Subject: Double rotary tablet press

We sell process machines to makers of pressed sweets and supplement tablets, and want to add a double rotary tablet press. We expect to sell about 60 a year.

It should make at least 110,000 round tablets an hour, up to 25 mm across and 6 to 12 mm thick, from dies filled up to 18 mm deep. The main pressing needs 70 kN, after a first pressing of 15 kN that drives out the air. Our customers own ISO 18084 type D punches (133.6 mm long, 25.35 mm barrel, 31.6 mm head) and dies of 38.1 x 23.82 mm, and these must fit. Operators trim fill and thickness while the press runs, with the guards shut. An overfilled die must not break punches.

It works two shifts a day in a dusty room. Whatever feeds powder into the dies must come out through the guard openings for washing. Opening a guard must stop the turret before a hand can reach it (ISO 13855), and the tablet outlets must keep hands out (ISO 13857).

Overall it may be 1.6 m wide, 1.8 m deep and 2.2 m high, and weigh 2,600 kg. There is one 400 V three-phase socket of 16 A. From that the press must also feed the customer's dust extractor, which draws 3 A and has a 50 mm hose.

We aim at a works cost of 55,000 euros. Our works does general machining, grinding, gear cutting, sheet metal, welding and assembly. Foundries, forges, heat treaters, platers, plastic and rubber moulders and extruders are all within a day's drive.

**Design reasoning**

## What 110,000 tablets an hour asks of the turret

Type D dies of 38.1 mm need metal between them. Thirty-five on a 500 mm pitch circle stand 44.8 mm apart, which leaves 6.7 mm. With two pressings a turn, 30 rpm gives 35 × 2 × 30 × 60 = 126,000 an hour. The 16 mm flat of a punch head then passes a roller at 0.785 m/s, a dwell of 20 ms.

I size the main pressing for 80 kN and the first for 20 kN. On a 25 mm tablet, 80 kN is 163 MPa.

| Choice | Taken | Alternative at the brief's limits | Why it loses |
|---|---|---|---|
| Layout | Two feeders and two roller sets round 35 dies | One side, 35 dies | 52 rpm; dwell falls to 12 ms |
| | | One side, 30 rpm | 62 dies on an 885 mm circle: three times the turret's area |
| Load frame | Four columns close to the rollers | Guard's corner posts carry the head | Nearest post is 528 mm from a main roller, a column 265 mm |
| Thickness setting | Eccentric roller axles | Roller on a wedge slide | Needs a guided slide that carries 80 kN |
| Force control | Hand setting, spring overload | Motors and load cells | Cost aim |
| Die filling | Paddle feeder | Open gravity frame | A die passes the opening in 0.19 s, too short to rely on free flow |

## Closing 80 kN in a short loop

The force runs from the rollers through the cast head, four 70 mm columns and the body's piers back to the lower roller stands. Both sides together push 2 × 80 + 2 × 20 = 200 kN, on average 50 kN a column. At the M36 thread that is 50,000 / 817 = 61 MPa. Body and head are ductile iron, because the piers are pulled and the head is bent. The base is outside that pull and the middle plate is only clamped between column and pier, so both stay grey iron.

Each roller, 260 mm across, turns at 58 rpm on two spherical roller bearings of 159 kN. At 40 kN each, (159/40)^(10/3) gives 100 million turns, about 29,000 hours.

## An axle that sets the tablet

The bearings sit on a 60 mm seat, 7 mm off the axle's journals. The journals are 45 and 75 mm so that the axle slides in from outside: the seat reaches 37 mm from the axis, inside the outer journal's 37.5, and covers the inner journal's 22.5 with 23.

The lower axles swing 54° each way, which moves the punch by ±5.7 mm. With the upper punch 4.5 mm into the die, thickness runs from 3.8 to 15.2 mm. The worst torque is 80 kN × 7 mm = 560 N·m. A single-start 1:40 worm with a 4.1° lead is self-locking against it at rest; as the load pulses, each handwheel also has a lock knob.

Six handwheels on the front set the fill, first pressing and main pressing of both sides. One turn is 1 mm of fill (40/24 × 4/20 × 3 mm).

## When a die holds too much

Each upper main axle is clamped to a lever held by a die spring: 36 mm preload × 89 N/mm × 180 mm = 577 N·m. Over the 7 mm throw it yields at 82 kN, and at 95 kN at the ends of the setting. Needle bearings carry the journals, so friction adds little. The roller can then rise 1.2 to 1.5 mm, and a sensor trips. At full lift the spring is compressed by 73 mm instead of 36, so the force has about doubled.

## Filling and clearing the dies

At 20 mm fill each side takes 17.5 dies/s × 9.8 cm³ = 172 cm³/s. Three paddles in each feeder push powder through a bronze sole set 0.08 mm over the table. The feeder stands on three screwed posts, so a feeler gauge sets that gap.

For washing, the spout parts at its valve and the coupling's split hubs come off. The stirrer shaft ends 5 mm below the guard's lintel, so the feeder can be lifted clear of its posts and passes under it. A corner post of the guard frame stands in its straight way out, so it has to be turned past that.

The ejected tablet stands on a punch tip 0.2 mm proud, and a blade 0.48 mm over the table turns it into a chute. The chutes are tunnels of 65 × 30 mm, covered for 755 and 320 mm.

A ring on the deck rises into a groove under the die table, and keeps powder out of the drive.

## Turning it, and stopping it

A 4 kW motor drives through a 30:48 belt and a 2:60 worm: 1440 × 30/48 × 2/60 = 30 rpm. At 78% efficiency 3.1 kW reaches the turret, or 89 J for each of 35 tablets a second. That is an estimate to be tested on real powders. A spring brake sits on the motor, and each of the four guards, and the panel under it, has a safety sensor.

## Materials and processes at 60 a year

| Pieces | Material | Process and what it asks |
|---|---|---|
| Base, middle plate, gear case, spindle housing | Iron GJL-300 | Full-mould casting: no pattern or core boxes to keep; raised faces where they are machined |
| Body, head, turret sections, cam disc | Iron GJS-600 | The same; the turret's guides are reamed from its dowels |
| Columns, main shaft, eccentrics | 42CrMo4 | Turned; shaft and eccentrics ground, columns chromium plated |
| Rollers, dies; punches | D2; S7 | Turned, hardened, ground |
| Die table | Stainless 420 | Plasma-cut ring, turned, bored, hardened, ground |
| Most cams | Bronze CuSn12 | Cast or bar, milled; softer than the punch heads |
| Ejection cams | 42CrMo4 | Cast, milled, nitrided: they lift against about 2 kN |
| Main worm and wheel | 20MnCr5; CuSn12 | Worm case-hardened; throated wheel hobbed with radial feed, like the four roller worm wheels: milling all five on five axes is slow and costs far more. Each of the two sizes needs a hob that matches its worm |
| Feeder housings, hoppers, chutes | 316L | Milled, rolled, spun or folded, then polished |
| Panels, deck, roof | 304 | Laser cut and folded; relieved corners |
| Guards | Acrylic, 10 mm | Laser cut, hinge holes drilled |

Bought in are motors, bearings, seals, belts, gas struts, inverters, switchgear, the oil pump and machine mounts.

## Building from the floor up

1. Base, worm reducer, motor and belt; then the body over them.
2. Spindle, lower rollers, adjusters and lower cams.
3. Lower turret with its punches, then middle plate and deck.
4. Die table, upper turret, upper cams and punches.
5. Chutes and feeders, then columns, head and feeder motors.
6. Guard frame with roof and hoppers, console, wiring, panels and handwheels.

## Check against the brief

| Target | Verdict |
|---|---|
| 110,000 an hour | Met: 126,000 at 30 rpm; power on real powders to be tested |
| 25 mm, 6 to 12 mm thick | Met: 3.8 to 15.2 mm at 4.5 mm punch entry |
| Fill 18 mm | Met: 6 to 20 mm |
| 70 kN and 15 kN | To be tested: sized for 80 and 20 kN, and the overload holds to 82 kN, but not every piece in the loop is proved: the axles, the head, body and roller stands, the column threads under pulsing load and the roller worms' teeth, which take 560 / 0.060 = 9.3 kN, are still to be calculated |
| Customers' tooling | Met: guides 25.4 mm for 25.35 mm barrels, die pockets 38.1 × 23.82 mm, cams and rollers placed for 133.6 mm punches with 31.6 mm heads |
| Trimming while running | Met for fill: its handwheels are outside the guards and free of the pressing force. To be tested for thickness: at full force the worm needs at least 35 N·m, too much for a 92 mm handwheel, so it turns only between load peaks, which come 17.5 times a second; how well a hand trims that way has to be tried on the first press, and a further reduction between handwheel and worm has to be designed for trimming at full force |
| Overfilled die | Missed in part: 1.2 to 1.5 mm of lift covers an overfill, not a double fill; the force about doubles over that lift, which the punches have yet to prove; and the first pressing has no overload. It needs a sprung lever too, and the main levers a longer lift at a flatter force, to be worked out from the fullest die and the punches' permitted load. The punch entry must then stay at 4.5 mm or deeper: with a shallower one the axle's throw nears dead centre as the roller lifts, and the force climbs on any spring |
| Washing through the guards | To be tested: the feeder's way round the corner post has to be drawn first, and the post or the feeder changed if it doesn't pass |
| Stop before reach | Missed by the estimate: about 310 mm from guard to table allows 0.19 s at 1.6 m/s, and I reckon with a 0.2 s stop; to be measured |
| Outlets to ISO 13857 | Met, with no room for the opening to grow: 65 × 30 mm is the largest that needs only 200 mm of cover, and at least 320 mm is covered |
| 1.6 × 1.8 × 2.2 m | Met with the guards shut: 1.38 × 1.61 × 1.93 m; an open guard reaches about 0.44 m beyond the casing |
| 2,600 kg | Met: 2,300 kg reckoned |
| 16 A with extractor | To be tested: branch currents add up to about 15 A; the inverters' mains current at full load has to be measured, and chokes added if the sum passes 16 A |
| 50 mm dust hose | Met: 50 mm port at the rear |
| Two shifts in dust | To be tested: only the main rollers' bearings are reckoned, at about 29,000 hours; the gears, cams and other bearings must follow, and the casing's vents still need filters |
| 55,000 euros | Not costed: prices and working hours must be added up before release. Hand setting, spring overload, full-mould castings and folded panels serve it |

Some weak spots remain. The guards have no locks, and as the estimate already misses, each needs one that releases only when the turret stands still. Their place, their wiring and a standstill signal that fails safe have to be worked out: the one speed sensor reports only to the control board. Upper punch entry is set with a spanner behind an open guard. The hoppers fill at up to 1.93 m, out of reach without a step, and hold only 6.7 and 8.4 litres: at 172 cm³/s they are empty in 39 and 49 s. Nobody keeps up with that by hand, so a bin or conveyor must feed them from above, to be settled with each customer before delivery.

Open points, none of them in the model that follows:

- Guard locks, the overload changes and the work that the table still asks for hold up its release.
- The hoppers' feed stands apart from the press and holds up only the first delivery.

design.py (build123d, millimetres) builds the pieces and their assembly, and ends with product, the parts list, where each made piece names the folder of its shop programs. Its other words: bodies: what moves as one, the first standing still; joins: how the copies of a body hold; joints: a tree, each at 0 in the pose drawn; stops: copies that meet at the end of a range; loops: pins that close a linkage; couples: gears, screws, belts and cables; followers: pushed along until they touch; springs: their two ends; order: each copy with the way it comes from, and how far; show: about six seconds of the product at work; yearly: how many are made in a year; spec: the ratings, loads, sizes and flows of such a product; drives: what moves each axis; tools: tool points with their payload; harnesses: wires and cables with their ends, holds and runs, cut to length; fills: oil, gas, sand, potting or vacuum in a vessel, not drawn. Part 1 of 8:

FILE: design.py
"""Double-sided rotary tablet press: 35 stations of D tooling, 80 kN, 126,000 tablets an hour."""

import math
from contextlib import contextmanager

from build123d import *


UP, DOWN = Vector(0, 0, 1), Vector(0, 0, -1)
RIGHT, LEFT = Vector(1, 0, 0), Vector(-1, 0, 0)
REAR, FRONT = Vector(0, 1, 0), Vector(0, -1, 0)
STANDING = (Align.CENTER, Align.CENTER, Align.MIN)
CUT = Mode.SUBTRACT


def sin(angle):
    return math.sin(math.radians(angle))


def cos(angle):
    return math.cos(math.radians(angle))


def tan(angle):
    return math.tan(math.radians(angle))


def polar(radius, angle, about=(0, 0)):
    return about[0] + radius * cos(angle), about[1] + radius * sin(angle)


def bolt_circle(radius, count, start=0):
    return [polar(radius, start + 360 * k / count) for k in range(count)]


def corners(x, y):
    return [(x, y), (-x, y), (-x, -y), (x, -y)]


# ---------------------------------------------------------------- Sizes

# Fasteners and fits
CLEAR = {3: 3.4, 4: 4.5, 5: 5.5, 6: 6.6, 8: 9, 10: 11, 12: 13.5, 16: 17.5, 20: 22}  # ISO 273
PITCH = {3: 0.5, 4: 0.7, 5: 0.8, 6: 1, 8: 1.25, 10: 1.5, 12: 1.75, 16: 2, 24: 3, 36: 4}
KEYS = {16: (5, 5, 3), 20: (6, 6, 3.5), 28: (8, 7, 4), 30: (8, 7, 4), 40: (12, 8, 5), 50: (14, 9, 5.5), 70: (20, 12, 7.5), 80: (22, 14, 9)}  # DIN 6885: width, height, depth in the shaft
RUN = 0.05  # play of a running fit, off the shaft
SNUG = 0.02  # play of a ground seat that centres its hub, off the shaft
SPIGOT_PLAY = 0.1  # H7/f7 on the large spigots
TIGHT = 0.02  # interference of a bearing's ring
TAP_RUN_OUT = 4  # thread beyond a screw's tip, where a rib stands behind the wall
PIPE_D, PIPE_PITCH = 20.955, 1.814  # ISO 228, G1/2
PAD, DRAFT = 4, 1.5  # machined pads stand proud of the cast face; degrees that a pattern tapers
LEAD_STEP = 1.5
STUD = (-20, (12, -3.5), (9.4, 0))  # M12, with its relief
POST_FLATS, PILLAR_FLATS = ((2, 16), 30), ((30, 50), 22)  # span, and width across
SHEET = 1.5

# Casing
CASE_W, CASE_D = 1240, 1200
SKIRT_Z, SEAM_Z, SILL_Z, DECK_Z, LINTEL_Z, EAVES_Z, ROOF_Z = 50, 776, 1080, 1100, 1475, 1510, 1650
ROOF_T = 2
HATCH_D, HATCH_SCREWS = 640, bolt_circle(332, 3, 90)  # over the upper rollers
PANEL_DEPTH = 18
SET_BACK = 20  # sill, posts and lintels behind the casing's face
SIDES = {"front": (0, CASE_W / 2, CASE_D / 2), "right": (90, CASE_D / 2, CASE_W / 2), "rear": (180, CASE_W / 2, CASE_D / 2), "left": (270, CASE_D / 2, CASE_W / 2)}  # turn, half length, distance
PANEL_KNOBS = {"front": (497, 1024), "right": (485, 845), "rear": (497, 1024), "left": (485, 845)}
PANEL_PIN_X, PANEL_PIN_IN = 420, 11
PULL_Z, PULL_SPAN, PULL_OUT = 1032, 150, 33
VENT_X, VENT_Z, VENT_D = 207, 296, 100
REAR_VENT_Z, REAR_VENT_SLOT, REAR_VENTS = (210, 570), (120, 4), 40  # two rows of slots air the drive
POST, POST_WALL, POST_CORNER, POST_FOOT_T = 100, 6, 9, 12
POSTS = corners(CASE_W / 2 - SET_BACK - POST / 2, CASE_D / 2 - SET_BACK - POST / 2)
LEG, LEG_T, LEG_SCREW_IN, LEG_SCREW_Z = 120, 4, 70, (88, 1060)
PANEL_SENSOR_D, PANEL_SENSOR_IN, PANEL_SENSOR_Z, PANEL_SENSOR_GAP = 18, 36, (880, 930), 2  # in a leg, behind the side panel and the front or rear one

# Guards
PANE_T, PANE_Z = 10, (1084, 1500)
SEAL_IN, SEAL_W, SEAL_Z = 70, 12, (1087, 1496)
SEAL_H, SEAL_WALL = 12, 0.7  # a hollow profile: the struts, past centre, squeeze it to 10
HINGE_IN, HINGE_W, HINGE_T, HINGE_TONGUE = 173, 40, 22, 18
HINGE_Z = (1458, 1502, 1540)  # foot, split, top
HINGE_PIN, HINGE_WEB = (-14, 1530), 9  # y, z; from the pin to the floor of the slot
HINGE_SCREWS, ARM_SCREWS = [(-14.5, 1520), (14.5, 1520)], [(-11, 1466), (11, 1466)]
GUARD_OPEN = 110
GRIP_Z, GRIP_SPAN, GRIP_OUT, GRIP_D = 1130, 260, 52, 26
STRUT_TOP, STRUT_FOOT = (-5, 27, 1448), (60, 1210)  # ball centres: beside the hinge, on the post
STRUT_L, STRUT_STROKE, STUD_RISE = 365, 150, 9
GUARD_SENSOR, SENSOR_REACH = (13, 51, 1450), 31.5

# Frame
BASE_Z, BASE_TOP, BODY_TOP, PLATE_Z = 53, 130, 680, 1040
PLATE_TOP = DECK_Z - SHEET
FRAME_IN = 26
FRAME_X, FRAME_Y = CASE_W / 2 - FRAME_IN, CASE_D / 2 - FRAME_IN  # half sizes of base and middle plate
BODY_X, BODY_Y, BODY_WALL = 450, 505, 12
BODY_FRONT = -525
FOOT_X, FOOT_T, CAST_RIM = 494, 20, 16
BODY_SCREWS, BODY_DOWELS = [(x, y) for x in (-472, 472) for y in (-400, 0, 400)], [(472, 200), (-472, -200)]
CLIP_Z, FRONT_CLIPS, SIDE_CLIPS, EARTH_STUD = 590, (110, 270, 395), {1: (-385, -160), -1: (-385, -160, 160, 385)}, (-80, 420)
HOSE_CLIPS, HOSE_CLIP_H, OIL_CLIPS = [(410, 380), (-410, 150)], 110, [(420, 135), (260, 120), polar(160, 80), polar(160, -15), polar(160, -75)]
POST_WAY_D, POST_WAY_IN = 25, 24
POST_WAYS = [(x - math.copysign(POST_WAY_IN, x), y - math.copysign(POST_WAY_IN, y)) for x, y in (POSTS[3], POSTS[1], POSTS[0])]  # cables rise inside two posts, oil lines in a third
MOUNTS = corners(510, 502)
COLUMN_D, COLUMN_PILOT, COLUMN_THREAD, PIER_D = 70, 40, 36, 100
COLUMNS = [polar(450, angle) for angle in (30, 90, 210, 270)]
HEAD_Z, HEAD_TOP, HEAD_FLOOR, HEAD_WALL = 1360, 1540, 20, 20
COLUMN_THREADS, COLUMN_FLATS, COLUMN_FLAT_Z = [(PLATE_Z - 60, PLATE_Z + 6), (HEAD_TOP - 6, HEAD_TOP + 44)], 65, (DECK_Z + 20, DECK_Z + 45)
HEAD_EYES, HEAD_CLIPS, HEAD_OIL_WAYS = bolt_circle(255, 2, 112), bolt_circle(89, 2, 45), bolt_circle(170, 2, 45)
SHROUD_R, SHROUD_TOP, SHROUD_GAP = 281.5, 1138, 1.5  # it rises into a groove under the die table, whose edge sheds powder onto the deck

# Tooling: ISO 18084 type D
STATIONS, PITCH_R, TABLE_Z = 35, 250, 1165
STATION_ANGLES = [360 * k / STATIONS for k in range(STATIONS)]
PUNCH_L, BARREL_D, PUNCH_HEAD_D, PUNCH_NECK_D = 133.6, 25.35, 31.6, 22.2
HEAD_FLAT_R, HEAD_DOME_R, HEAD_RIM, HEAD_BACK = 8, 12, 6, 9
GUIDE_D, DIE_D, DIE_H, DIE_GROOVE_D, TABLET_D = 25.4, 38.1, 23.82, 34, 25
UPPER_TIP_D, LOWER_TIP_D = TABLET_D - 0.08, TABLET_D - 0.05  # the air leaves past the upper tip
WIPER_D, WIPER_H = 33, 5

# Turret and spindle
TABLE_R, TABLE_T, TABLE_BORE_R, NECK_R = 290, 30, 150, 200
LOWER_GUIDE_Z, UPPER_GUIDE_Z, GUIDE_RING_R = (1055, 1110), (1212, 1266), 280
OIL_RIM_R, OIL_RIM_H = 274, 8  # keeps the cams' oil on the upper turret, where it wets the punch barrels
TURRET_SEAT_Z = 1040
TURRET_SCREWS, TURRET_DOWELS = bolt_circle(175, 6), bolt_circle(175, 2, 30)
DRAG_Z, DRAG_R = 1078, 276
SPINDLE_TOP, UPPER_CUP_Z, LOWER_CUP_Z = 967, 930, 660
SPINDLE_SCREWS, SEAT_SCREWS, SEAT_DOWELS = bolt_circle(125, 6), bolt_circle(125, 6, 30), bolt_circle(125, 2)
SPINDLE_PILOT, SPINDLE_FLANGE_R, SPINDLE_FOOT_T, SHIELD_T = 200, 143, 22, 3
NIPPLE_ANGLE, NIPPLE_Z = 105, (BODY_TOP + 11, SPINDLE_TOP - 7.5)
TAPER_BEARINGS = {30218: (90, 160, 32.5, 30, 26), 30216: (80, 140, 28.25, 26, 22), 30207: (35, 72, 18.25, 17, 15)}  # ISO 355: bore, outside, width, cone, cup
BALL_BEARINGS = {6212: (60, 110, 22), 6018: (90, 140, 24)}

# Cams: height of the punch tip over the die table at each angle, twice a turn
EJECTED, BLADE_GAP = 0.2, 0.4  # the lower tip stands proud before its tablet meets the take-off blade, and is pulled down before the feeder's sole
UPPER_LIFT = [(0, -8), (67, -8), (97, 32), (147, 32), (173, -8), (180, -8)]
LOWER_LIFT = [(0, -20), (76, -20), (92, EJECTED), (100, EJECTED), (122, -21.5), (148, -21.5), (158, -20), (180, -20)]
FILL, FILL_RANGE = 14, (6, 20)
DOSING_LIFT = [(0, -FILL - 17), (124, -FILL - 17), (141, -FILL), (155, -FILL), (165, -FILL - 14), (180, -FILL - 14)]
DOSING_ARC, DOSING_ANGLE = (124, 157), 145
TONGUE_W, SLOT_W = 22, 24  # roller rims and dosing cams rise through slots in the track
TRACK_R, CAM_Z, CAM_FLANGE_R, CAM_PLATE_R, PULL_R = (228, 282), 992, 182, 212, 306
LOWER_CAMS = {"Press rail": (-21, 35), "Ejection cam": (35, 100), "Fill cam": (100, 159)}
UPPER_CAMS = {"Lifting cam": (30, 110), "Loading key": (110, 130), "Lowering cam": (130, 210)}
UPPER_CAM_R, UPPER_CAM_Z, UPPER_CAM_THREAD, CAM_FLANGE_T, CAM_SCREW_R = 237, 1269, 6, 10, 196
UPPER_TRACK_R, DOSING_R, PUSH_R = (CAM_PLATE_R + 1, UPPER_CAM_R), (PITCH_R - TONGUE_W / 2, PITCH_R + TONGUE_W / 2), (150, PITCH_R - 11, PITCH_R + 12)
CAM_DISC_Z, CAM_DISC_T, CAM_DISC_SCREWS = UPPER_CAM_Z + CAM_FLANGE_T, 16, bolt_circle(58, 4, 30)
PUSH_ARC, PUSH_Z, PUSH_T, PUSH_SCREWS = (138, 160), 1335, 12, [polar(165, 142), polar(165, 152)]
PULL_ARC, PULL_LIP_R, PULL_SCREWS = (97, 123), PITCH_R + BARREL_D / 2 + 0.5, [polar(295, 102), polar(295, 118)]
CAM_BEVEL, BACK_SLOPE = 3.5, 2 * (HEAD_BACK - HEAD_RIM) / (PUNCH_HEAD_D - PUNCH_NECK_D)  # a cam that bears on the back of a punch's head is bevelled to its cone
PLUG_ANGLE, PLUG_D, PLUG_SCREW = 28.5, 33, (25, 0)
LOWER_OIL_PORT, UPPER_OIL_ANGLE = polar(244, 85), 45
OIL_NOZZLE_D, OIL_NOZZLE_SEAT, OIL_NOZZLE_R, OIL_NOZZLE_Z = 4, 4.1, (202, 233), CAM_DISC_Z + CAM_DISC_T - 7  # it ends over the bevel, beside the passing heads
LOADING_ANGLE, LOADING_W, LOADING_TOP = sum(UPPER_CAMS["Loading key"]) / 2, 44, 1410  # here an upper punch is lifted clear of its guide and drawn outward

# Pressing rollers
ROLLER_R, ROLLER_W, ROLLER_RIB, THROW = 130, 71, 3, 7
ROLLER_BEARING = (60, 110, 34)  # sealed spherical roller bearing BS2-2212
CHEEKS = (178, 212.8, 287)  # from the turret's axis: back and face of the inner cheek, face of the outer
CHEEK_DEPTH = 90  # a stand's cheeks are milled so far below the axle
JOURNALS, HUB_D, HUB_L, PRE_HUB_L, WHEEL_SEAT = (45, 75), 50, 56, 36, 22
HUB_KEYS = {HUB_L: 50, PRE_HUB_L: 32}
NEEDLES = {45: (55, 30), 75: (92, 25)}  # NK series, on the upper main journals: outside, width
CRANK = (-ROLLER_W / 2 - SHEET, ROLLER_W / 2)  # the eccentric seat of the roller's bearings
KEEPER_R, KEEPER_TIP, KEEPER_L = 318, 33, {"lower": 20, "upper": 30}  # a keeper screw is tightened on its spot face
LOWER_AXLE_Z = TABLE_Z - 14 - PUNCH_L - ROLLER_R  # lower tip 14 down at mid throw
UPPER_AXLE_Z = TABLE_Z - 4.5 + PUNCH_L + ROLLER_R  # upper tip 4.5 in at mid throw
LOWER_SWING, UPPER_SWING = 54, 30
KEEPER_SLOT, KEEPER_FLAT = (KEEPER_R - PITCH_R - 5.1, KEEPER_R - PITCH_R + 5.1), KEEPER_TIP * cos(LOWER_SWING) - 4.6 * sin(LOWER_SWING)  # the keeper's tip meets the flat at both ends of the swing
ROLLER_SLOT, ROLLER_RELIEF, ROLLER_RELIEF_H = (-64.5, 69), (-84.5, 95.5), 16  # along the track, from a lower axle; ejection begins where the slot ends
ROLLER_SETS = {"pre 1": (0, -27, 500, 452), "main 1": (60, 0, 400, 436), "pre 2": (180, -27, 500, 330), "main 2": (240, 0, 400, 436)}  # angle, lower setting, worm wheel, head's face
STAND_OIL_WAY = Vector(0, sin(45), cos(45))
STAND_FOOT, STAND_NOSE, STAND_SCREWS = 22, 376, [(x, y) for x in (200, 350) for y in (-75, 75)]
CLAMP_R, CLAMP_ANGLE, SETTING_T, LEVER_T = 80, 15, 12, 16
SPRING_ARM, SPRING_L, LEVER_W, OVERLOAD_SWING = 180, 218, 40, 12  # 36 of preload at 89 N/mm yields at 82 kN (95 at the ends of the setting), and the roller can rise 1.4
SPRING_STUD, OVERLOAD_FOOT = (-LEVER_W / 2, SPRING_ARM, LEVER_T / 2 - 0.2), 30
SPRING_SEAT_T, SPRING_PILOT_D, SPRING_PILOT_L = 6, 22, 12  # of the seat on the lever
OVERLOAD_SCREWS, SPRING_EAR, STOP_EAR = [(385, -174), (385, 20), (418, 20)], (-SPRING_L - 76, -SPRING_L - 56), (35, 53)
PRELOAD_AT, LEVER_STOP_AT, LEVER_SENSOR_AT = [(ROLLER_SETS["main 1"][3] + LEVER_T / 2, UPPER_AXLE_Z + SPRING_ARM + rise - HEAD_TOP) for rise in (0, -15, 15)]

# Main drive: 1440 rpm x 30/48 x 2/60 = 30 rpm
MAIN_WORM = (5, 2, 70, 60)  # module, starts, worm's pitch diameter, wheel's teeth
ROLLER_WORM = (3, 1, 42, 40)  # self-locking
DOSING_WORM = (2.5, 4, 40, 20)
MOTOR_H, MOTOR_SEAT_T, MOTOR_X = 112, 15, -205  # IEC 112M
MOTOR_FEET = [(x, y) for x in (70, 210) for y in (-95, 95)]
MOTOR_SEAT_SCREWS = [(x, y) for x in (-95, 425) for y in (-70, 70)]
DRIVE_Z = BASE_TOP + MOTOR_SEAT_T + MOTOR_H
BELT_PITCH, BELT_W, BELT_X, BELT_CENTRES = 8, 30, -238, 563.53  # HTD 1440-8M-30
PULLEY_TEETH = (30, 48)
CASE_TOP, CASE_END, LID_T = 318, 155, 14
CASE_FEET = [(-170, -130), (170, -130), (-205, 90), (205, 90)]
CASE_DOWELS = [(-176, 77), (176, 77)]  # they centre the case on the spindle
FIN_Z, FIN_T, FAN_X, FAN_D = (168, 192, 216, 240, 264), 8, 200, 180
CAP_SHIM_T, END_PLAY = 1, 0.1  # the shim is ground at assembly to leave the worm shaft that play
LID_SCREWS = [polar(178, angle) for angle in (20, 160, 215, 270, 325)] + [(-74, 256), (74, 256)]
CAP_SCREWS, RIM_SCREWS, RIM_PILOT, O_RING_Z = bolt_circle(47, 4, 45), bolt_circle(110, 6), 190, -5.5
MAIN_WORM_L, MAIN_WHEEL_W, HUB_FOOT = 100, 46, BASE_TOP + 20
OIL_FILLER, OIL_PLUGS = (0, -120), [(186, 0, BASE_TOP + 24), (186, 0, DRIVE_Z - 28)]
LID_PILOT, LID_BOSS, WORM_SHOULDER = 330, (-16, 30), 125
PULLEY_W, PULLEY_SPIGOT, PULLEY_FLANGE_T, END_WASHER_T = 36, 56, 3, 5
PULSE_Z, PULSE_D, PULSE_W, PULSE_SCREW, PULSES = 375, 114, 12, 14, 7  # one pulse for five stations
SPEED_SENSOR_X, SPEED_BRACKET_T, SPEED_BRACKET_SCREWS = -PULSE_D / 2 - 2 - SENSOR_REACH, 4, [(-108, -15), (-108, 15)]
TURNING_WHEEL_X = 360
WORM_SHAFT_KEYS = [(40, 70, 0), (30, 32, BELT_X), (30, 32, TURNING_WHEEL_X + 20)]  # shaft, length, place


def lead_angle(pair):
    module, starts, diameter, _ = pair
    return math.degrees(math.asin(module * starts / diameter))


def wheel_radius(pair):
    return pair[0] * pair[3] / cos(lead_angle(pair)) / 2


def centres(pair):
    return wheel_radius(pair) + pair[2] / 2


WORM_Y = centres(MAIN_WORM)
MOTOR_Y = WORM_Y - BELT_CENTRES

# Adjusters
HANDWHEEL_X = {"pre 2": -500, "fill 2": -300, "main 2": -100, "fill 1": 100, "main 1": 300, "pre 1": 500}
HANDWHEEL_D, DIAL_D, SLEEVE_D, LOCK_KNOB_D = 92, 74, 76, 34
SET_BELTS = {"pre 2": 400, "fill 2": 535, "main 2": 560, "fill 1": 540, "main 1": 560, "pre 1": 400}
SHAFT_D, PIN_D = 16, 5
SCREW_GEAR = (3, 23, -30)  # module, teeth, helix
SET_PITCH, SET_BELT_W, SET_TEETH = 5, 15, {"Large": 40, "Small": 24}  # HTD 5M: a turn sets 1 mm of fill
WORM_Z = LOWER_AXLE_Z - centres(ROLLER_WORM)
HANDWHEEL_Z = WORM_Z + 100
DOSING_Z = WORM_Z - SCREW_GEAR[0] * SCREW_GEAR[1] / cos(SCREW_GEAR[2])  # also the height of the lay shafts
ADJUSTER_T, ADJUSTER_SCREWS = 15, [(x, BODY_TOP - 20) for x in (-420, -200, 200, 420)]
SLEEVE_SCREWS, SLEEVE_PILOT, TAKE_UP = bolt_circle(28, 3, 90), 30, 4  # a sleeve slides in slots to tension its belt
HUB_Y = BODY_FRONT + 3.2  # the pulleys begin behind the bush's flange
PULLEY_PIN, PULLEY_MIDDLE, PULLEY_L, GEAR_PIN, BOSS_D, LAY_END_Y = 6, 22, 32, 16, 32, BODY_FRONT - ADJUSTER_T
WORM_GAP, WORM_LUG, WORM_PIN = 36, 51, 26.5  # from the worm's middle
WORM_BRACKET_SCREWS, THRUST_DOWEL, DOWEL_PROUD = [(0, -66), (0, 66)], 12, 11  # the dowel takes the worm's thrust
DOSING_SCREWS, DOSING_SHOULDER = [(-100, 0), (56, 0)], 100
DOSING_AT = {"fill 1": polar(PITCH_R, DOSING_ANGLE + 180), "fill 2": polar(PITCH_R, DOSING_ANGLE)}
DOSING_CAM_Z, DOSING_SINK, PLUNGER_Z, PLUNGER_STOP_Z, PLUNGER_D = 994, 8, 810, 915, 36
PLUNGER_STOP_NUT = (26.5, 0, PLUNGER_STOP_Z - BODY_TOP)
DOSING_TOP, DOSING_THREAD, DOSING_ROOM = 275, (69, 125), ((-77, 33), (-WORM_GAP, WORM_GAP), DOSING_Z - BODY_TOP + 27)
BUSH_D, SMALL_WORM_L, ROLLER_WHEEL_W, DOSING_WHEEL_W, SCREW_GEAR_W = 22, 40, 28, 18, 16
FLUTES, DIAL_TICKS, KNOB_FLUTES, INDEX_MARK = bolt_circle(HANDWHEEL_D / 2 + 8, 12, 15), bolt_circle(DIAL_D / 2 + 0.7, 20), bolt_circle(LOCK_KNOB_D / 2 + 5, 8), [(0, SLEEVE_D / 2 + 0.7)]
HANDWHEEL_KEY, DOSING_KEY, SPINDLE_THREAD = (SHAFT_D, 20, 29), (SHAFT_D, 20, 14), (47, 60)
SHAFT_BLOCKS = [(HANDWHEEL_X["main 1"], 250), *[(HANDWHEEL_X[name], HUB_Y + PULLEY_L + 13.1) for name in ("main 1", "main 2")]]
SHAFT_BLOCK_SCREWS = [(-30, 0), (30, 0)]
SCREW_GEAR_AT = (HANDWHEEL_X["main 1"] - ROLLER_SETS["main 1"][2] * cos(60)) / sin(60)  # from a main worm's middle

# Feeders, in their own plan: x runs outward between the two filling wheels; the second is the mirror image
FEEDER_ANGLE, FEEDER_GAP = 307.5, 0.08  # the gap under the sole is set by feeler gauge, on three screwed posts with lock nuts
SOLE_ARC, SOLE_WIDTHS, SOLE_PROUD = (-14, 14), (TABLET_D + 3, 38, 42), 1  # opening, seat and flange; only this bronze ring comes near the die table
POST_RISE, POST_STUD = 13, (-33, *STUD[1:])
FEEDER_LEVELS = (4, 20, 25, 35, 41)  # floor, top of housing, floor of gear room, top of gear plate, top of cover
FEEDER_MODULE, PINION_TEETH, IDLER_TEETH, STIRRER_TEETH = 2, 24, 80, 50
FILL_WHEELS, FILL_PADDLE_R, INLET_PADDLE_R = [polar(297, -11.9), polar(297, 11.9)], 60, 80
FEEDER_RPM = 60  # the inlet paddle brings 270 cm3/s; the dies take 172 at the deepest fill
IDLER_AT = (FILL_WHEELS[1][0] + math.sqrt((FEEDER_MODULE * (PINION_TEETH + IDLER_TEETH) / 2) ** 2 - FILL_WHEELS[1][1] ** 2), 0)
BARREL_BEARING = -70
BARREL_AT = polar(FEEDER_MODULE * (STIRRER_TEETH + IDLER_TEETH) / 2, BARREL_BEARING, IDLER_AT)
FEED_BARREL_D, FEED_BARREL_TOP = 190, 1440
FEEDER_LUGS = [polar(118, -70, BARREL_AT), polar(118, 5, BARREL_AT), polar(104, 58, IDLER_AT)]
BARREL_FEET, BARREL_FOOT_R = (-32, 88, 208), 104
FEEDER_SCREWS = [polar(103, 240, BARREL_AT), (363, 93)]
FEEDER_END, BLADE_SCREWS, BLADE_SCREW_Z, BLADE_X, BLADE_T = 132, (258, 270), 7, (190, 288), 3
SCRAPER_X, SCRAPER_Y, SCRAPER_H, SCRAPER_T, SCRAPER_SET = (200, 241), 110, 15, 1, 4  # its arm is bent that many degrees further than it sits
FEED_MOTOR_D, FEED_MOTOR_TOP, FEED_PLATE_T, FEED_MOTOR_SCREWS = 156, 1830, 15, corners(70, 70)
COWL_H, COWL_STEP, MOTOR_BOX_W, MOTOR_BOX_OUT, MOTOR_BOX_Z, MOTOR_BOX_ANGLE = 60, 30, 80, 106, 1720, -60  # fan cowl and terminal box
HOPPERS = {1: ((405, -380), 220, 1850, 1500), 2: ((-480, -105), 200, 1930, 1600)}  # place, diameter, top, elbow of the spout
SPOUT_D, SPOUT_SLOPE, SPOUT_END, SOCKET_H = 60, 45, 62, 45
STUB_L, VALVE_GAP, VALVE_L, VALVE_D = 195, 12, 60, 72  # the spout parts at its valve, below the lintels
HOPPER_OUTLET = 32
CHUTES, CHUTE_SIDES = {1: ((95, -327), 180, 875), 2: ((-42, 294), 110, 440)}, {1: "left", 2: "rear"}  # mouth, heading, length
CHUTE_W, CHUTE_H, CHUTE_Z, CHUTE_SLOPE, CHUTE_LUG = 68, 33, 1145, 28, 70  # a closed tunnel of 65 x 30, which ISO 13857 lets a hand into for 200 at most
CHUTE_OPEN, COLLAR_LAP = 120, 12  # length without a cover; a collar overlaps the panel's opening
LUG_SCREWS, LUG_SIDE_SCREWS = [(-10, 20), (10, 20)], [(-4, 25), (10, 19)]
NOZZLE_R, NOZZLE_ANGLES, NOZZLE_D, NOZZLE_FOOT = 385, (12, 192), 32, 1000
MANIFOLD_AT, MANIFOLD_SCREWS, DUST_PORT_D, DUST_PORT_Z = (-200, 470), [(-43, 22), (43, 22)], 50, BODY_TOP + 35
MANIFOLD_PORTS, TAIL_D = [(-20, -8), (20, -8)], 26.44  # ISO 228, G3/4 for the hose tails
OILER_Z, OILER_SCREWS = 408, [(-98.5, 142), (98.5, 142)]
DISTRIBUTOR_AT, DISTRIBUTOR_SCREWS = (270, 580), [(-17, 0), (17, 0)]
OILER_OUTLET, DISTRIBUTOR_INLET, DISTRIBUTOR_OUTLETS, OIL_FITTING_H = (92.6, -62.5, 170), (-56, 0, 9), [(x, 34, 9) for x in (-27, -9, 9, 27)], 16.7
HOSE_D, CUFF_L, CUFF_GRIP = 38, 40, 30
HOSE_CLAMP_Z = (-8, -21)  # staggered, as the manifold's cuffs stand side by side

# Console
CONSOLE_W, CONSOLE_T = 800, 2
CONSOLE_PROFILE = [(-600, 775), (-660, 775), (-915, 695), (-872, 55), (-600, 55)]  # y, z
CONSOLE_SCREWS, CONSOLE_PAD_Y = [(x, z) for x in (-352, 352) for z in (220, 560)], -BODY_Y - PAD
CABLE_WAYS, CABLE_WAY_D = [(-190, 425), (190, 425)], 40  # for motors and for signals
DOOR_W, DOOR_H, DOOR_DEPTH, DOOR_DOWN, GASKET_T = 760, 594, 20, 322, 4
REBATE_W, REBATE_OUT = 25, 8  # the angle stands back from the opening, which leaves a land for its weld
LATCH_X, LATCH_W, LATCH_H, LATCH_PIVOT = 325, 30, 104, 36
CONTROL_HOLE = 22.3  # IEC 60947-5-1
BACK_ROW, FRONT_ROW = -108, -177  # down the desk from its rear edge
BUTTONS = {"Red": [(120, BACK_ROW), (190, BACK_ROW)], "Green": [(248, BACK_ROW), (306, BACK_ROW)], "Yellow": [(248, FRONT_ROW), (306, FRONT_ROW)]}
LAMPS = {"White": [(-197, BACK_ROW), (-139, BACK_ROW), (-310, FRONT_ROW), (-255, FRONT_ROW)], "Red": [(190, FRONT_ROW)]}
SELECTORS = [(-306, BACK_ROW), (-272, BACK_ROW), (-238, BACK_ROW), (-168, FRONT_ROW)]
KEY_SWITCH, DISPLAY = (120, FRONT_ROW), (-28, -128)
KEY_EYE_D, KEY_EYE_Z, KEY_RING_D, KEY_RING_WIRE, KEY_RING_LEAN = 5, 38, 24, 1.6, 32
STOP_BUTTON = (-767, 628)  # y, z on the right side
SOCKETS = {"outlet": (-775, 122), "inlet": (-668, 122)}
SOCKET_HOLE, SOCKET_SCREWS = 45, corners(26, 26)  # IEC 60309, 16 A
SOCKET_PLATE_T = 5
ISOLATOR, ISOLATOR_SCREWS = (-780, 620), corners(24, 24)  # on the left side
FILTERS = {"Filter fan": (-790, 170), "Outlet filter": (-790, 450)}
GEAR_TRAY_Y, GEAR_TRAY_T, GEAR_TRAY_SCREWS = -622, 3, [(x, z) for x in (-320, 320) for z in (125, 625)]
INVERTERS = {"Main inverter": (140, 184, {"U1": (20, 547)}), "Feeder inverter": (105, 143, {"U2": (-120, 567), "U3": (-240, 567)})}  # width, height, places
BOARD_AT, BOARD_W, BOARD_H, BOARD_T, BOARD_RISE, BOARD_SCREWS = (210, 565), 160, 100, 1.6, 10, corners(75, 45)
RAIL_DEVICES = {"Terminal strip": (37, 48, 42, {"X1": -240, "X3": 220, "X4": 260}), "Earth strip": (37, 48, 42, {"X2": 300}), "Contactor": (45, 85, 97, {"K1": -196, "K2": -150}),
                "Breaker": (53, 85, 68, {"Q1": -96, "Q2": -42, "Q3": 12, "Q4": 66}), "Power supply": (40, 110, 113, {"G1": 124}), "Safety relay": (45, 100, 115, {"K3": 174})}  # width, height, depth, places
RAIL_AT, RAIL_L, RAIL_SCREW_X = (30, 268), 600, (-293, 293)
DUCT_W, DUCT_H, DUCT_L, DUCT_SLOT, DUCT_PITCH, DUCT_Z, RISER_X = 40, 60, 660, 12, 20, {1: 370, -1: 166}, -310
BOARD_PLUGS = {  # x, edge of the board, nets from pin 1 on
    "J1": (50, -1, "+24V GND GUARDS SAFE"),
    "J2": (-58, 1, "BUS_A BUS_B GND"),
    "J3": (-22, 1, "+24V_S FEEDER1 FEEDER2 OIL_AUTO SET_FEED POWER_LAMP RUN_LAMP FEEDER1_LAMP FEEDER2_LAMP +24V_S TACHO GND"),
    "J4": (35, 1, "+24V_S STOP FEED_STOP START FEED_START SLOWER FASTER FAULT_LAMP SET_UP"),
    "J5": (5, -1, "+24V_S OVERLOAD1 GND +24V_S OVERLOAD2 GND +24V_S SPEED GND +24V_F OILER"),
}
CONSOLE_EARTH, DOOR_EARTH = (-720, 230), (250, -200)


# ---------------------------------------------------------------- Features


def along(point, way, across=None):
    """The place at point whose z runs along way."""
    return Plane(origin=point, z_dir=way, x_dir=across).location


def at_z(points, z):
    return [(x, y, z) for x, y in points]


def at_y(points, y):
    return [(x, y, z) for x, z in points]


def at_x(points, x):
    return [(x, y, z) for y, z in points]


def shifted(points, by):
    return [(u + by[0], v + by[1]) for u, v in points]


def turned_by(points, angle):
    return [(x * cos(angle) - y * sin(angle), x * sin(angle) + y * cos(angle)) for x, y in points]


def twice(points):
    """The same points on both sides of the press."""
    return points + [(-x, -y) for x, y in points]


def point_in(place, point=(0, 0, 0)):
    return (place * Pos(point)).position


def way_in(place, way=UP):
    return point_in(place, way) - place.position


def level(z):
    return Plane.XY.offset(z)


def block(x, y, z, mode=Mode.ADD):
    """A box between two values on each axis."""
    with Locations((sum(x) / 2, sum(y) / 2, sum(z) / 2)):
        Box(abs(x[1] - x[0]), abs(y[1] - y[0]), abs(z[1] - z[0]), mode=mode)


def boss(diameter, points, length, way=UP, mode=Mode.ADD):
    with Locations(*[along(point, way) for point in points]):
        Cylinder(diameter / 2, length, align=STANDING, mode=mode)


def drill(diameter, points, depth, way=DOWN):
    boss(diameter, points, depth, way, CUT)


def core_size(d, pitch=None):
    return round(d - (pitch or PITCH[d]) + 0.01, 1)


def sink(points, way, *profile):
    """A round hole with that (radius, depth) profile at each point."""
    with BuildPart() as hole:
        revolve(half_section((0, 0), *profile, (0, profile[-1][1])))
    with Locations(*[along(point, way) for point in points]):
        add(hole.part, mode=CUT)


def tap(d, points, depth, way=DOWN):
    """A blind thread; its core hole goes three pitches deeper."""
    sink(points, way, (d / 2, 0), (d / 2, depth), (core_size(d) / 2, depth), (core_size(d) / 2, depth + 3 * PITCH[d]))


def ream(diameter, points, depth, way=DOWN, lead_in=1, both_ends=False):
    """A reamed or bored fit with its lead-in."""
    r = diameter / 2
    sink(points, way, (r + lead_in, 0), (r, lead_in), *([(r, depth - lead_in), (r + lead_in, depth)] if both_ends else [(r, depth)]))


def hub_bore(diameter, z, lead_in=0.8):
    ream(diameter, [(0, 0, z[1])], z[1] - z[0], DOWN, lead_in, both_ends=True)


def outline(points, plane=Plane.XY):
    """A polygon; a third number rounds that corner, or chamfers it if it is negative."""
    if sum(a[0] * b[1] - b[0] * a[1] for a, b in zip(points, [*points[1:], points[0]])) < 0:
        points = points[::-1]
    with BuildSketch(plane) as sketch:
        Polygon(*[point[:2] for point in points], align=None)
        for u, v, size in [point for point in points if any(point[2:])]:
            (fillet if size > 0 else chamfer)(sketch.vertices().sort_by_distance((u, v, 0))[0], abs(size))
    return sketch.sketch


def half_section(*points):
    """The (radius, z) outline of a turned piece."""
    return outline(list(points), Plane.XZ)


def steps(start, *lands, lead_in=1, edge=0, root=0):
    """The half section of a shaft: (diameter, end) of each land. Its ends have a lead-in, its shoulders a chamfered edge and a root radius."""
    points = [(0, start), (lands[0][0] / 2, start, -lead_in)]
    for (d0, z), (d1, _) in zip(lands, lands[1:]):
        points += [(d0 / 2, z, root if d0 < d1 else -edge), (d1 / 2, z, -edge if d0 < d1 else root)]
    diameter, end = lands[-1]
    return half_section(*points, (diameter / 2, end, -lead_in), (0, end))


def ring_section(bore, outside, z0, z1, lead_in=0, edge=0):
    return half_section((bore / 2, z0, -lead_in), (outside / 2, z0, -edge), (outside / 2, z1, -edge), (bore / 2, z1, -lead_in))


def window(u, v, radius, plane=Plane.XY):
    """A rounded rectangle between two values on each axis."""
    with BuildSketch(plane) as sketch:
        with Locations((sum(u) / 2, sum(v) / 2)):
            RectangleRounded(abs(u[1] - u[0]), abs(v[1] - v[0]), radius)
    return sketch.sketch


def sector(radii, arc, z=0, about=(0, 0)):
    inner, outer = [[polar(radius, angle, about) for angle in (arc[0], sum(arc) / 2, arc[1])] for radius in radii]
    with BuildSketch(level(z)) as sketch:
        with BuildLine():
            Line(inner[0], outer[0])
            ThreePointArc(*outer)
            Line(outer[2], inner[2])
            ThreePointArc(*inner[::-1])
        make_face()
    return sketch.sketch


def curved_slot(radius, arc, width, z=0, about=(0, 0)):
    with BuildSketch(level(z)) as sketch:
        SlotArc(Edge.make_three_point_arc(*[polar(radius, angle, about) for angle in (arc[0], sum(arc) / 2, arc[1])]), width)
    return sketch.sketch


def hull(circles, plane=Plane.XY):
    """The tangent outline round (centre, radius) circles, listed anticlockwise."""
    pairs = list(zip(circles, [*circles[1:], circles[0]]))
    normals = [math.degrees(math.atan2(b[1] - a[1], b[0] - a[0]) - math.acos((ra - rb) / math.dist(a, b))) for (a, ra), (b, rb) in pairs]
    with BuildSketch(plane) as sketch:
        with BuildLine():
            for k, ((a, ra), (b, rb)) in enumerate(pairs):
                wrap = (normals[k] - normals[k - 1]) % 360
                ThreePointArc(*[polar(ra, normals[k] - wrap * part, a) for part in (1, 0.5, 0)])
                Line(polar(ra, normals[k], a), polar(rb, normals[k], b))
        make_face()
    return sketch.sketch


def bored(diameter, points, depth, way=DOWN):
    """A fit in a cored hole; a short step at its mouth leads the mate in."""
    sink(points, way, (diameter / 2 + LEAD_STEP, 0), (diameter / 2 + LEAD_STEP, LEAD_STEP), (diameter / 2, LEAD_STEP), (diameter / 2, depth))


def sharp_corners(sketch):
    ends = [(edge @ k, edge % k) for edge in sketch.edges() for k in (0, 1)]
    ways = [(vertex, [way for point, way in ends if (point - Vector(vertex)).length < 1e-4]) for vertex in sketch.vertices()]
    return [vertex for vertex, (a, b) in ways if a.cross(b).length > 0.05]


def rooms(plan, ribs, thickness, bosses, radius=10):
    """What ribs (from, to) and bosses (centre, diameter) leave of a floor plan."""
    with BuildSketch() as sketch:
        add(plan)
        for start, end in ribs:
            SlotCenterPoint((Vector(start) + Vector(end)) / 2, end, thickness, mode=CUT)
        for centre, diameter in bosses:
            with Locations(centre):
                Circle(diameter / 2, mode=CUT)
        fillet(sharp_corners(sketch), radius)
    return sketch.sketch


def bays(plan, mouth, floor, root=5):
    """Cored pockets between two heights, with a fillet round their floor."""
    with BuildPart() as cores:
        extrude(Pos(0, 0, mouth) * plan, floor - mouth, dir=UP)
        fillet(cores.edges().group_by(Axis.Z)[-1 if floor > mouth else 0], root)
    add(cores.part, mode=CUT)


def folded(points, thickness, plane, bend=1):
    """The section of bent sheet whose outside runs anticlockwise through points; bend: the inside radius, in thicknesses."""
    ways = [(Vector(b) - Vector(a)).normalized() for a, b in zip(points, points[1:])]
    inward = [Vector(-way.Y, way.X) for way in ways]
    inside = [Vector(point) + (a + b) * (thickness / (1 + a.dot(b))) for point, a, b in zip(points, [inward[0], *inward], [*inward, inward[-1]])]
    outer = [points[0], *[(*point, (bend + 1) * thickness) for point in points[1:-1]], points[-1]]
    inner = [(inside[0].X, inside[0].Y), *[(point.X, point.Y, bend * thickness) for point in inside[1:-1]], (inside[-1].X, inside[-1].Y)]
    return outline(outer + inner[::-1], plane)


def tray(width, height, depth, thickness):
    """Sheet with its face on z = 0 and four flanges folded down, relieved at the corners."""
    bend = 2 * thickness
    for half, other, plane in ((width / 2, height / 2, Plane.XZ), (height / 2, width / 2, Plane.YZ)):
        extrude(folded([(half, -depth), (half, 0), (-half, 0), (-half, -depth)], thickness, plane), other - bend, both=True)
        for u in (-half, half - thickness):
            extrude(outline([(u, -depth), (u + thickness, -depth), (u + thickness, -bend), (u, -bend)], plane), other - thickness - 0.2, both=True)


def hexagon(across_flats, z=0):
    with BuildSketch(level(z)) as sketch:
        RegularPolygon(across_flats / 2, 6, major_radius=False)
    return sketch.sketch


def key_outline(shaft, length, z):
    """The floor of a DIN 6885 key seat on the +x side of a shaft along z."""
    width, _, depth = KEYS[shaft]
    with BuildSketch(Plane(origin=(shaft / 2 - depth, 0, z), x_dir=UP, z_dir=RIGHT)) as sketch:
        SlotOverall(length, width - 0.02)  # P9
    return sketch.sketch


def key_seat(shaft, length, z):
    extrude(key_outline(shaft, length, z), KEYS[shaft][1], mode=CUT)


def keyway(shaft, z):
    width, height, depth = KEYS[shaft]
    block((0, shaft / 2 + height - depth + 0.3), (-width / 2, width / 2), z, CUT)


def spanner_flats(z, across):
    for side in (-1, 1):
        block((side * across / 2, side * across), (-across, across), z, CUT)


def cross_holes(heights, diameter=PIN_D):
    drill(diameter, [(0, -40, z) for z in heights], 80, REAR)


def gear_outline(module, teeth, backlash, helix=0, z=0, turn=0):
    """Involute teeth of 20 degrees, one of them on +x."""
    radius, pressure = module * teeth / cos(helix) / 2, math.atan(tan(20) / cos(helix))
    base, root, tip = radius * math.cos(pressure), radius - 1.25 * module, radius + module

    def half_tooth(r):
        roll = math.acos(min(base / r, 1))
        return math.degrees(math.pi / 2 / teeth - backlash / 2 / radius + math.tan(pressure) - pressure - math.tan(roll) + roll)

    foot = max(base, root)
    radii = [foot + (tip - foot) * part for part in (0, 0.15, 0.4, 0.7, 1)]
    with BuildSketch(level(z)) as sketch:
        edges = []
        for k in range(teeth):
            middle, step = turn + 360 * k / teeth, 360 / teeth
            for side in (-1, 1):
                edges.append(Edge.make_spline([Vector(polar(r, middle + side * half_tooth(r))) for r in radii]))
                if foot > root:
                    edges.append(Edge.make_line(*[polar(r, middle + side * half_tooth(foot)) for r in (root, foot)]))
            edges.append(Edge.make_three_point_arc(*[polar(tip, middle + side * half_tooth(tip)) for side in (-1, 0, 1)]))
            edges.append(Edge.make_three_point_arc(*[polar(root, middle + angle) for angle in (half_tooth(foot), step / 2, step - half_tooth(foot))]))
        make_face(edges)
    return sketch.sketch


def helical_teeth(module, teeth, helix, width):
    """A rim about z = 0; a positive helix is right-handed."""
    twist = math.degrees(width * sin(helix) / (module * teeth))
    loft([gear_outline(module, teeth, 0.08 * module, helix, side * width / 2, side * twist) for side in (-1, 0, 1)])


def wheel_blank(pair, width):
    """The half section of a worm wheel's rim, with the throat that wraps its worm."""
    module, _, diameter, _ = pair
    with BuildSketch(Plane.XZ) as section:
        Rectangle(wheel_radius(pair) + 1.5 * module, width, align=(Align.MIN, Align.CENTER))
        with Locations((centres(pair), 0)):
            Circle(diameter / 2 - module, mode=CUT)
    return section.sketch


def wheel_gap(pair, width):
    """The gap on +x that the worm's thread sweeps out: in each plane of the wheel the thread is a rack that rolls on the pitch circle."""
    (module, starts, *_), radius, r = pair, wheel_radius(pair), pair[2] / 2
    pitch, flank = math.pi * module / cos(lead_angle(pair)), tan(20) / cos(lead_angle(pair))
    advance = starts * pitch / 2 / math.pi

    def touch(reach, z, side):
        """The wheel's point that the thread's flank touches at that reach from the worm's axis."""
        distance = math.hypot(reach, z)
        axial = side * (pitch / 4 + 0.02 * module - (distance - r) * flank) + advance * math.atan2(z, reach)
        aside = (reach - r) / (side * flank * reach / distance + advance * z / distance**2)
        return Vector(*turned_by([(centres(pair) - reach, aside)], math.degrees((axial - aside) / radius))[0], z)

    def section(z):
        deepest, flanks = math.sqrt((r + 1.1 * module) ** 2 - z**2), []
        for side in (-1, 1):
            shallowest = deepest
            while math.hypot(*tuple(touch(shallowest, z, side))[:2]) < radius + 1.6 * module:
                shallowest -= module / 500
            flanks.append(Edge.make_spline([touch(deepest + (shallowest - deepest) * k / 4, z, side) for k in range(5)], parameters=list(range(5))))
        feet, mouth = [[edge @ end for edge in flanks] for end in (0, 1)]
        return Wire([flanks[0], Edge.make_line(*mouth), flanks[1], Edge.make_three_point_arc(feet[1], (feet[0] + feet[1]) / 2 + LEFT * (0.25 * module), feet[0])])

    return Solid.make_loft([section((width / 2 + 0.5) * k / 3) for k in range(-3, 4)])


def gap_angles(pair):
    return [360 * (k + 0.5) / pair[3] for k in range(pair[3])]


def throated_teeth(pair, width):
    """A rim about z = 0 whose teeth bear on the worm across their whole width; one of them is on +x."""
    revolve(wheel_blank(pair, width))
    with Locations(*[Rot(0, 0, angle) for angle in gap_angles(pair)]):
        add(wheel_gap(pair, width), mode=CUT)


def worm_thread(pair, length):
    """Cuts the right-handed thread of a worm about z = 0, with a groove on +x."""
    module, starts, diameter, _ = pair
    pitch, flank = math.pi * module / cos(lead_angle(pair)), tan(20) / cos(lead_angle(pair))
    lead = starts * pitch
    flanks = [(diameter / 2 + rise, pitch / 4 + 0.02 * module + rise * flank) for rise in (-1.25 * module, 1.1 * module)]
    groove = half_section(*flanks, *[(r, -z) for r, z in flanks[::-1]]).face()
    one_turn = Solid.sweep(groove, Wire([Edge.make_helix(lead, lead, diameter / 2)]), is_frenet=True)
    turns = math.ceil((length + pitch) / 2 / lead)
    for start in range(starts):
        for k in range(-turns, turns):
            add(Pos(0, 0, k * lead) * Rot(0, 0, 360 * start / starts) * one_turn, mode=CUT)


def cam_body(radii, arc, flat, height, profile=()):
    """A ring segment between the level flat and the track height(angle); profile: (radius, rise) of a bevel's edges, from the inside."""
    angles = [arc[0] - 1 + k for k in range(math.ceil(arc[1] - arc[0]) + 3)]
    past = flat + math.copysign(1, flat - height(arc[0]))
    r0, r1 = radii[0] - 1, radii[1] + 1
    across = [(r0, profile[0][1]), *profile, (r1, profile[-1][1])] if profile else [(r0, 0), (r1, 0)]
    heights = [height(angle) for angle in angles]
    ribs = [Wire.make_polygon([(*polar(r, angle), z) for r, z in ((r0, past), (r1, past), *[(r, top + rise) for r, rise in across[::-1]])]) for angle, top in zip(angles, heights)]
    with BuildPart() as body:
        extrude(sector(radii, arc, flat), math.copysign(100, flat - past))
        add(Solid.make_loft(ribs), mode=Mode.INTERSECT)
    return body.part


# ---------------------------------------------------------------- Punch motion


def lift(law, angle):
    """The tip's height at an angle; ramps are harmonic."""
    angle %= 180
    for (a0, z0), (a1, z1) in zip(law, law[1:]):
        if angle <= a1:
            return z0 + (z1 - z0) * (1 - cos(180 * (angle - a0) / (a1 - a0))) / 2


def dome(radius):
    """How far a punch head's crown falls away at that radius."""
    return HEAD_DOME_R - math.sqrt(HEAD_DOME_R**2 - max(radius - HEAD_FLAT_R, 0) ** 2)


def head_back(radius):
    """From a punch head's flat to its conical back at that radius."""
    return HEAD_RIM + (HEAD_BACK - HEAD_RIM) * (PUNCH_HEAD_D - 2 * radius) / (PUNCH_HEAD_D - PUNCH_NECK_D)


def under_head(radius, step=0.04):
    """(angle from the punch, distance from its axis) along a circle of the turret, as far as the head covers it."""
    spots = [(k * step, math.dist(polar(radius, k * step), (PITCH_R, 0))) for k in range(-round(4 / step), round(4 / step) + 1)]
    return [(angle, distance) for angle, distance in spots if distance <= PUNCH_HEAD_D / 2]


def lower_track(angle, law=LOWER_LIFT):
    return TABLE_Z + lift(law, angle) - PUNCH_L


def dosing_track(angle):
    return lower_track(angle, DOSING_LIFT)


def upper_track(angle):
    return TABLE_Z + lift(UPPER_LIFT, angle) + PUNCH_L - head_back(PITCH_R - UPPER_CAM_R)


def upper_head_z(angle):
    """The flat of an upper punch that hangs on its cam's bevel."""
    return max(upper_track(angle + turn) + inward * BACK_SLOPE + head_back(distance) for inward in [k / 4 for k in range(12)] for turn, distance in under_head(UPPER_CAM_R - inward))


def in_roller_slot(x, y):
    return abs(x - PITCH_R) < SLOT_W / 2 and ROLLER_SLOT[0] < y < ROLLER_SLOT[1]

def lower_head_z(angle):
    """The flat of a lower punch that stands on the track, the dosing cam or a roller."""
    angle = (angle + 20) % 180 - 20
    rollers = [ROLLER_SETS[name][:2] for name in ("pre 1", "main 1")]
    heights = []
    for radius in [PITCH_R + k / 5 for k in range(-70, 71)]:
        for turn, distance in under_head(radius, 0.1):
            spot = angle + turn
            slotted = DOSING_ARC[0] - 0.7 < spot < DOSING_ARC[1] + 0.7 and abs(radius - PITCH_R) < SLOT_W / 2
            if slotted and DOSING_ARC[0] <= spot <= DOSING_ARC[1] + 0.1:
                heights.append(dosing_track(spot) - dome(distance))
            if not slotted and not any(in_roller_slot(*polar(radius, spot - at)) for at, _ in rollers):
                heights.append(lower_track(spot) - dome(distance))
    for at, setting in rollers:
        aside = max(abs(PITCH_R * sin(angle - at) - THROW * cos(setting)) - HEAD_FLAT_R, 0)
        if abs(angle - at) < 20:
            heights.append(LOWER_AXLE_Z + THROW * sin(setting) + math.sqrt((ROLLER_R + HEAD_DOME_R) ** 2 - aside**2) - HEAD_DOME_R)
    return max(heights)


# ---------------------------------------------------------------- Datum places


def side_place(side):
    """x along a side of the casing, y inward from its face."""
    turn, _, distance = SIDES[side]
    return Rot(0, 0, turn) * Pos(0, -distance, 0)


def axle_place(angle, z):
    """At a roller's middle: z outward along its shaft, x the way the punches travel, y up."""
    return Rot(0, 0, angle) * along((PITCH_R, 0, z), RIGHT, REAR)


def feeder_place(side):
    return Rot(0, 0, FEEDER_ANGLE + 180 * (side - 1)) * Pos(0, 0, TABLE_Z + FEEDER_GAP)


def handed(points, side):
    return [(x, y if side == 1 else -y) for x, y in points]


def feeder_points(points, side):
    return [tuple(point_in(feeder_place(side), (x, y, 0)))[:2] for x, y in handed(points, side)]


def barrel_axis(side):
    return feeder_points([BARREL_AT], side)[0]


def feed_motor_place(side, z):
    """x toward the terminal box."""
    return Pos(*barrel_axis(side), z) * Rot(0, 0, MOTOR_BOX_ANGLE + 180 * (side - 1))


def spout_place(side):
    """At the spout's elbow: x toward the barrel."""
    hopper, _, _, elbow = HOPPERS[side]
    return along((*hopper, elbow), UP, Vector(barrel_axis(side)) - Vector(hopper))


def spout_length(side):
    return (math.dist(barrel_axis(side), HOPPERS[side][0]) - SPOUT_END) / cos(SPOUT_SLOPE)


def chute_plan(side):
    mouth, heading, _ = CHUTES[side]
    return Pos(*mouth, 0) * Rot(0, 0, heading)


def chute_slot(side, top, bottom, gap=1.5):
    """The opening that a chute needs through a level slab."""
    start, end = (CHUTE_Z - top) / tan(CHUTE_SLOPE), (CHUTE_Z + CHUTE_H / cos(CHUTE_SLOPE) - bottom) / tan(CHUTE_SLOPE)
    return window((start - gap, end + gap), (-CHUTE_W / 2 - gap, CHUTE_W / 2 + gap), 1.5 * gap, Plane(chute_plan(side)))


def chute_exit(chute):
    """The spans along a side of the casing, and in height, where a chute passes through its panel."""
    place = side_place(CHUTE_SIDES[chute]).inverse() * chute_plan(chute)
    way = way_in(place, RIGHT)
    edges = [point_in(place, (0, y, 0)) for y in (-CHUTE_W / 2, CHUTE_W / 2)]
    runs = [(edge, run) for edge in edges for run in ((SHEET - edge.Y) / way.Y, CHUTES[chute][2] * cos(CHUTE_SLOPE) + CHUTE_H * sin(CHUTE_SLOPE))]
    across, heights = [edge.X + way.X * run for edge, run in runs], [CHUTE_Z - run * tan(CHUTE_SLOPE) for _, run in runs]
    return (round(min(across)) - 3, round(max(across)) + 3), (round(min(heights)), round(max(heights) + CHUTE_H / cos(CHUTE_SLOPE)) + 3)


def chute_lug_place(side):
    return chute_plan(side) * Pos(CHUTE_LUG, CHUTE_W / 2, DECK_Z)


def console_face(upper, lower):
    """On the console's face between two corners of its profile: y up the slope from the upper one, z outward."""
    slope = (Vector(0, *upper) - Vector(0, *lower)).normalized()
    return Plane(origin=(0, *upper), x_dir=RIGHT, z_dir=RIGHT.cross(slope))


DESK = console_face(*CONSOLE_PROFILE[1:3])
DOOR_FACE = Plane(console_face(*CONSOLE_PROFILE[2:4]).location * Pos(0, -DOOR_DOWN, 0))
DOOR_TAB = DOOR_FACE.location * along((*DOOR_EARTH, 2 - SHEET), DOWN, LEFT)
TRAY_FACE = along((0, GEAR_TRAY_Y - GEAR_TRAY_T, 0), FRONT, RIGHT)
FEED_PLATE_SCREWS = {1: [(30, -345), (45, -283), (150, -222)], 2: [(-305, 135), (-212, 165), (-165, 197)]}
NOZZLE_SCREWS = [polar(28, angle + side, polar(NOZZLE_R, angle)) for angle in NOZZLE_ANGLES for side in (-90, 90)]
HOSE_TAILS = at_z(shifted(MANIFOLD_PORTS, MANIFOLD_AT), BODY_TOP + 115)
CHUTE_SCREWS = [tuple(point_in(chute_lug_place(side), (x, y, 0)))[:2] for side in CHUTES for x, y in LUG_SCREWS]


def worm_place(name):
    """At the middle of a lower roller's worm: z toward its handwheel, x up."""
    angle, _, radius, _ = ROLLER_SETS[name]
    return along((*polar(radius, angle), WORM_Z), polar(1, angle % 180 - 90), UP)


def worm_bracket_place(name):
    angle, _, radius, _ = ROLLER_SETS[name]
    return Rot(0, 0, angle) * Pos(radius, 0, BODY_TOP)


def dosing_worm_place(name):
    x, y = DOSING_AT[name]
    return along((x - centres(DOSING_WORM), y, DOSING_Z), FRONT, RIGHT)


def lower_shaft(name):
    """x and z of the shaft that a handwheel's belt turns."""
    if name in DOSING_AT:
        return dosing_worm_place(name).position.X, DOSING_Z
    return HANDWHEEL_X[name], DOSING_Z if name.startswith("main") else WORM_Z


def lower_pulley(name):
    return "Small" if name in DOSING_AT else "Large"


def handwheel_centre(name):
    """x and z of a handwheel whose belt is taut."""
    upper, lower = [SET_TEETH[size] * SET_PITCH / 2 / math.pi for size in ("Large", lower_pulley(name))]
    spans, (x, z) = SET_BELTS[name] - math.pi * (upper + lower), lower_shaft(name)
    apart = (spans + math.sqrt(spans**2 - 8 * (upper - lower) ** 2)) / 4
    return HANDWHEEL_X[name], z + math.sqrt(apart**2 - (HANDWHEEL_X[name] - x) ** 2)


def lay_gear_place(name):
    """Under the screw gear of a main worm."""
    crossing = point_in(worm_place(name), (0, 0, SCREW_GEAR_AT))
    return along((crossing.X, crossing.Y, DOSING_Z), FRONT, UP)


# ---------------------------------------------------------------- Casing
# A panel is drawn face up about its middle, with y upward.

PANELS = {"upper front": (CASE_W, SEAM_Z + 1, SILL_Z - 1), "lower front": (CASE_W, SKIRT_Z, SEAM_Z - 1), "rear": (CASE_W, SKIRT_Z, SILL_Z - 1), "side": (CASE_D - 2 * SET_BACK, SKIRT_Z, SILL_Z - 1)}


def panel_middle(panel):
    return sum(PANELS[panel][1:]) / 2
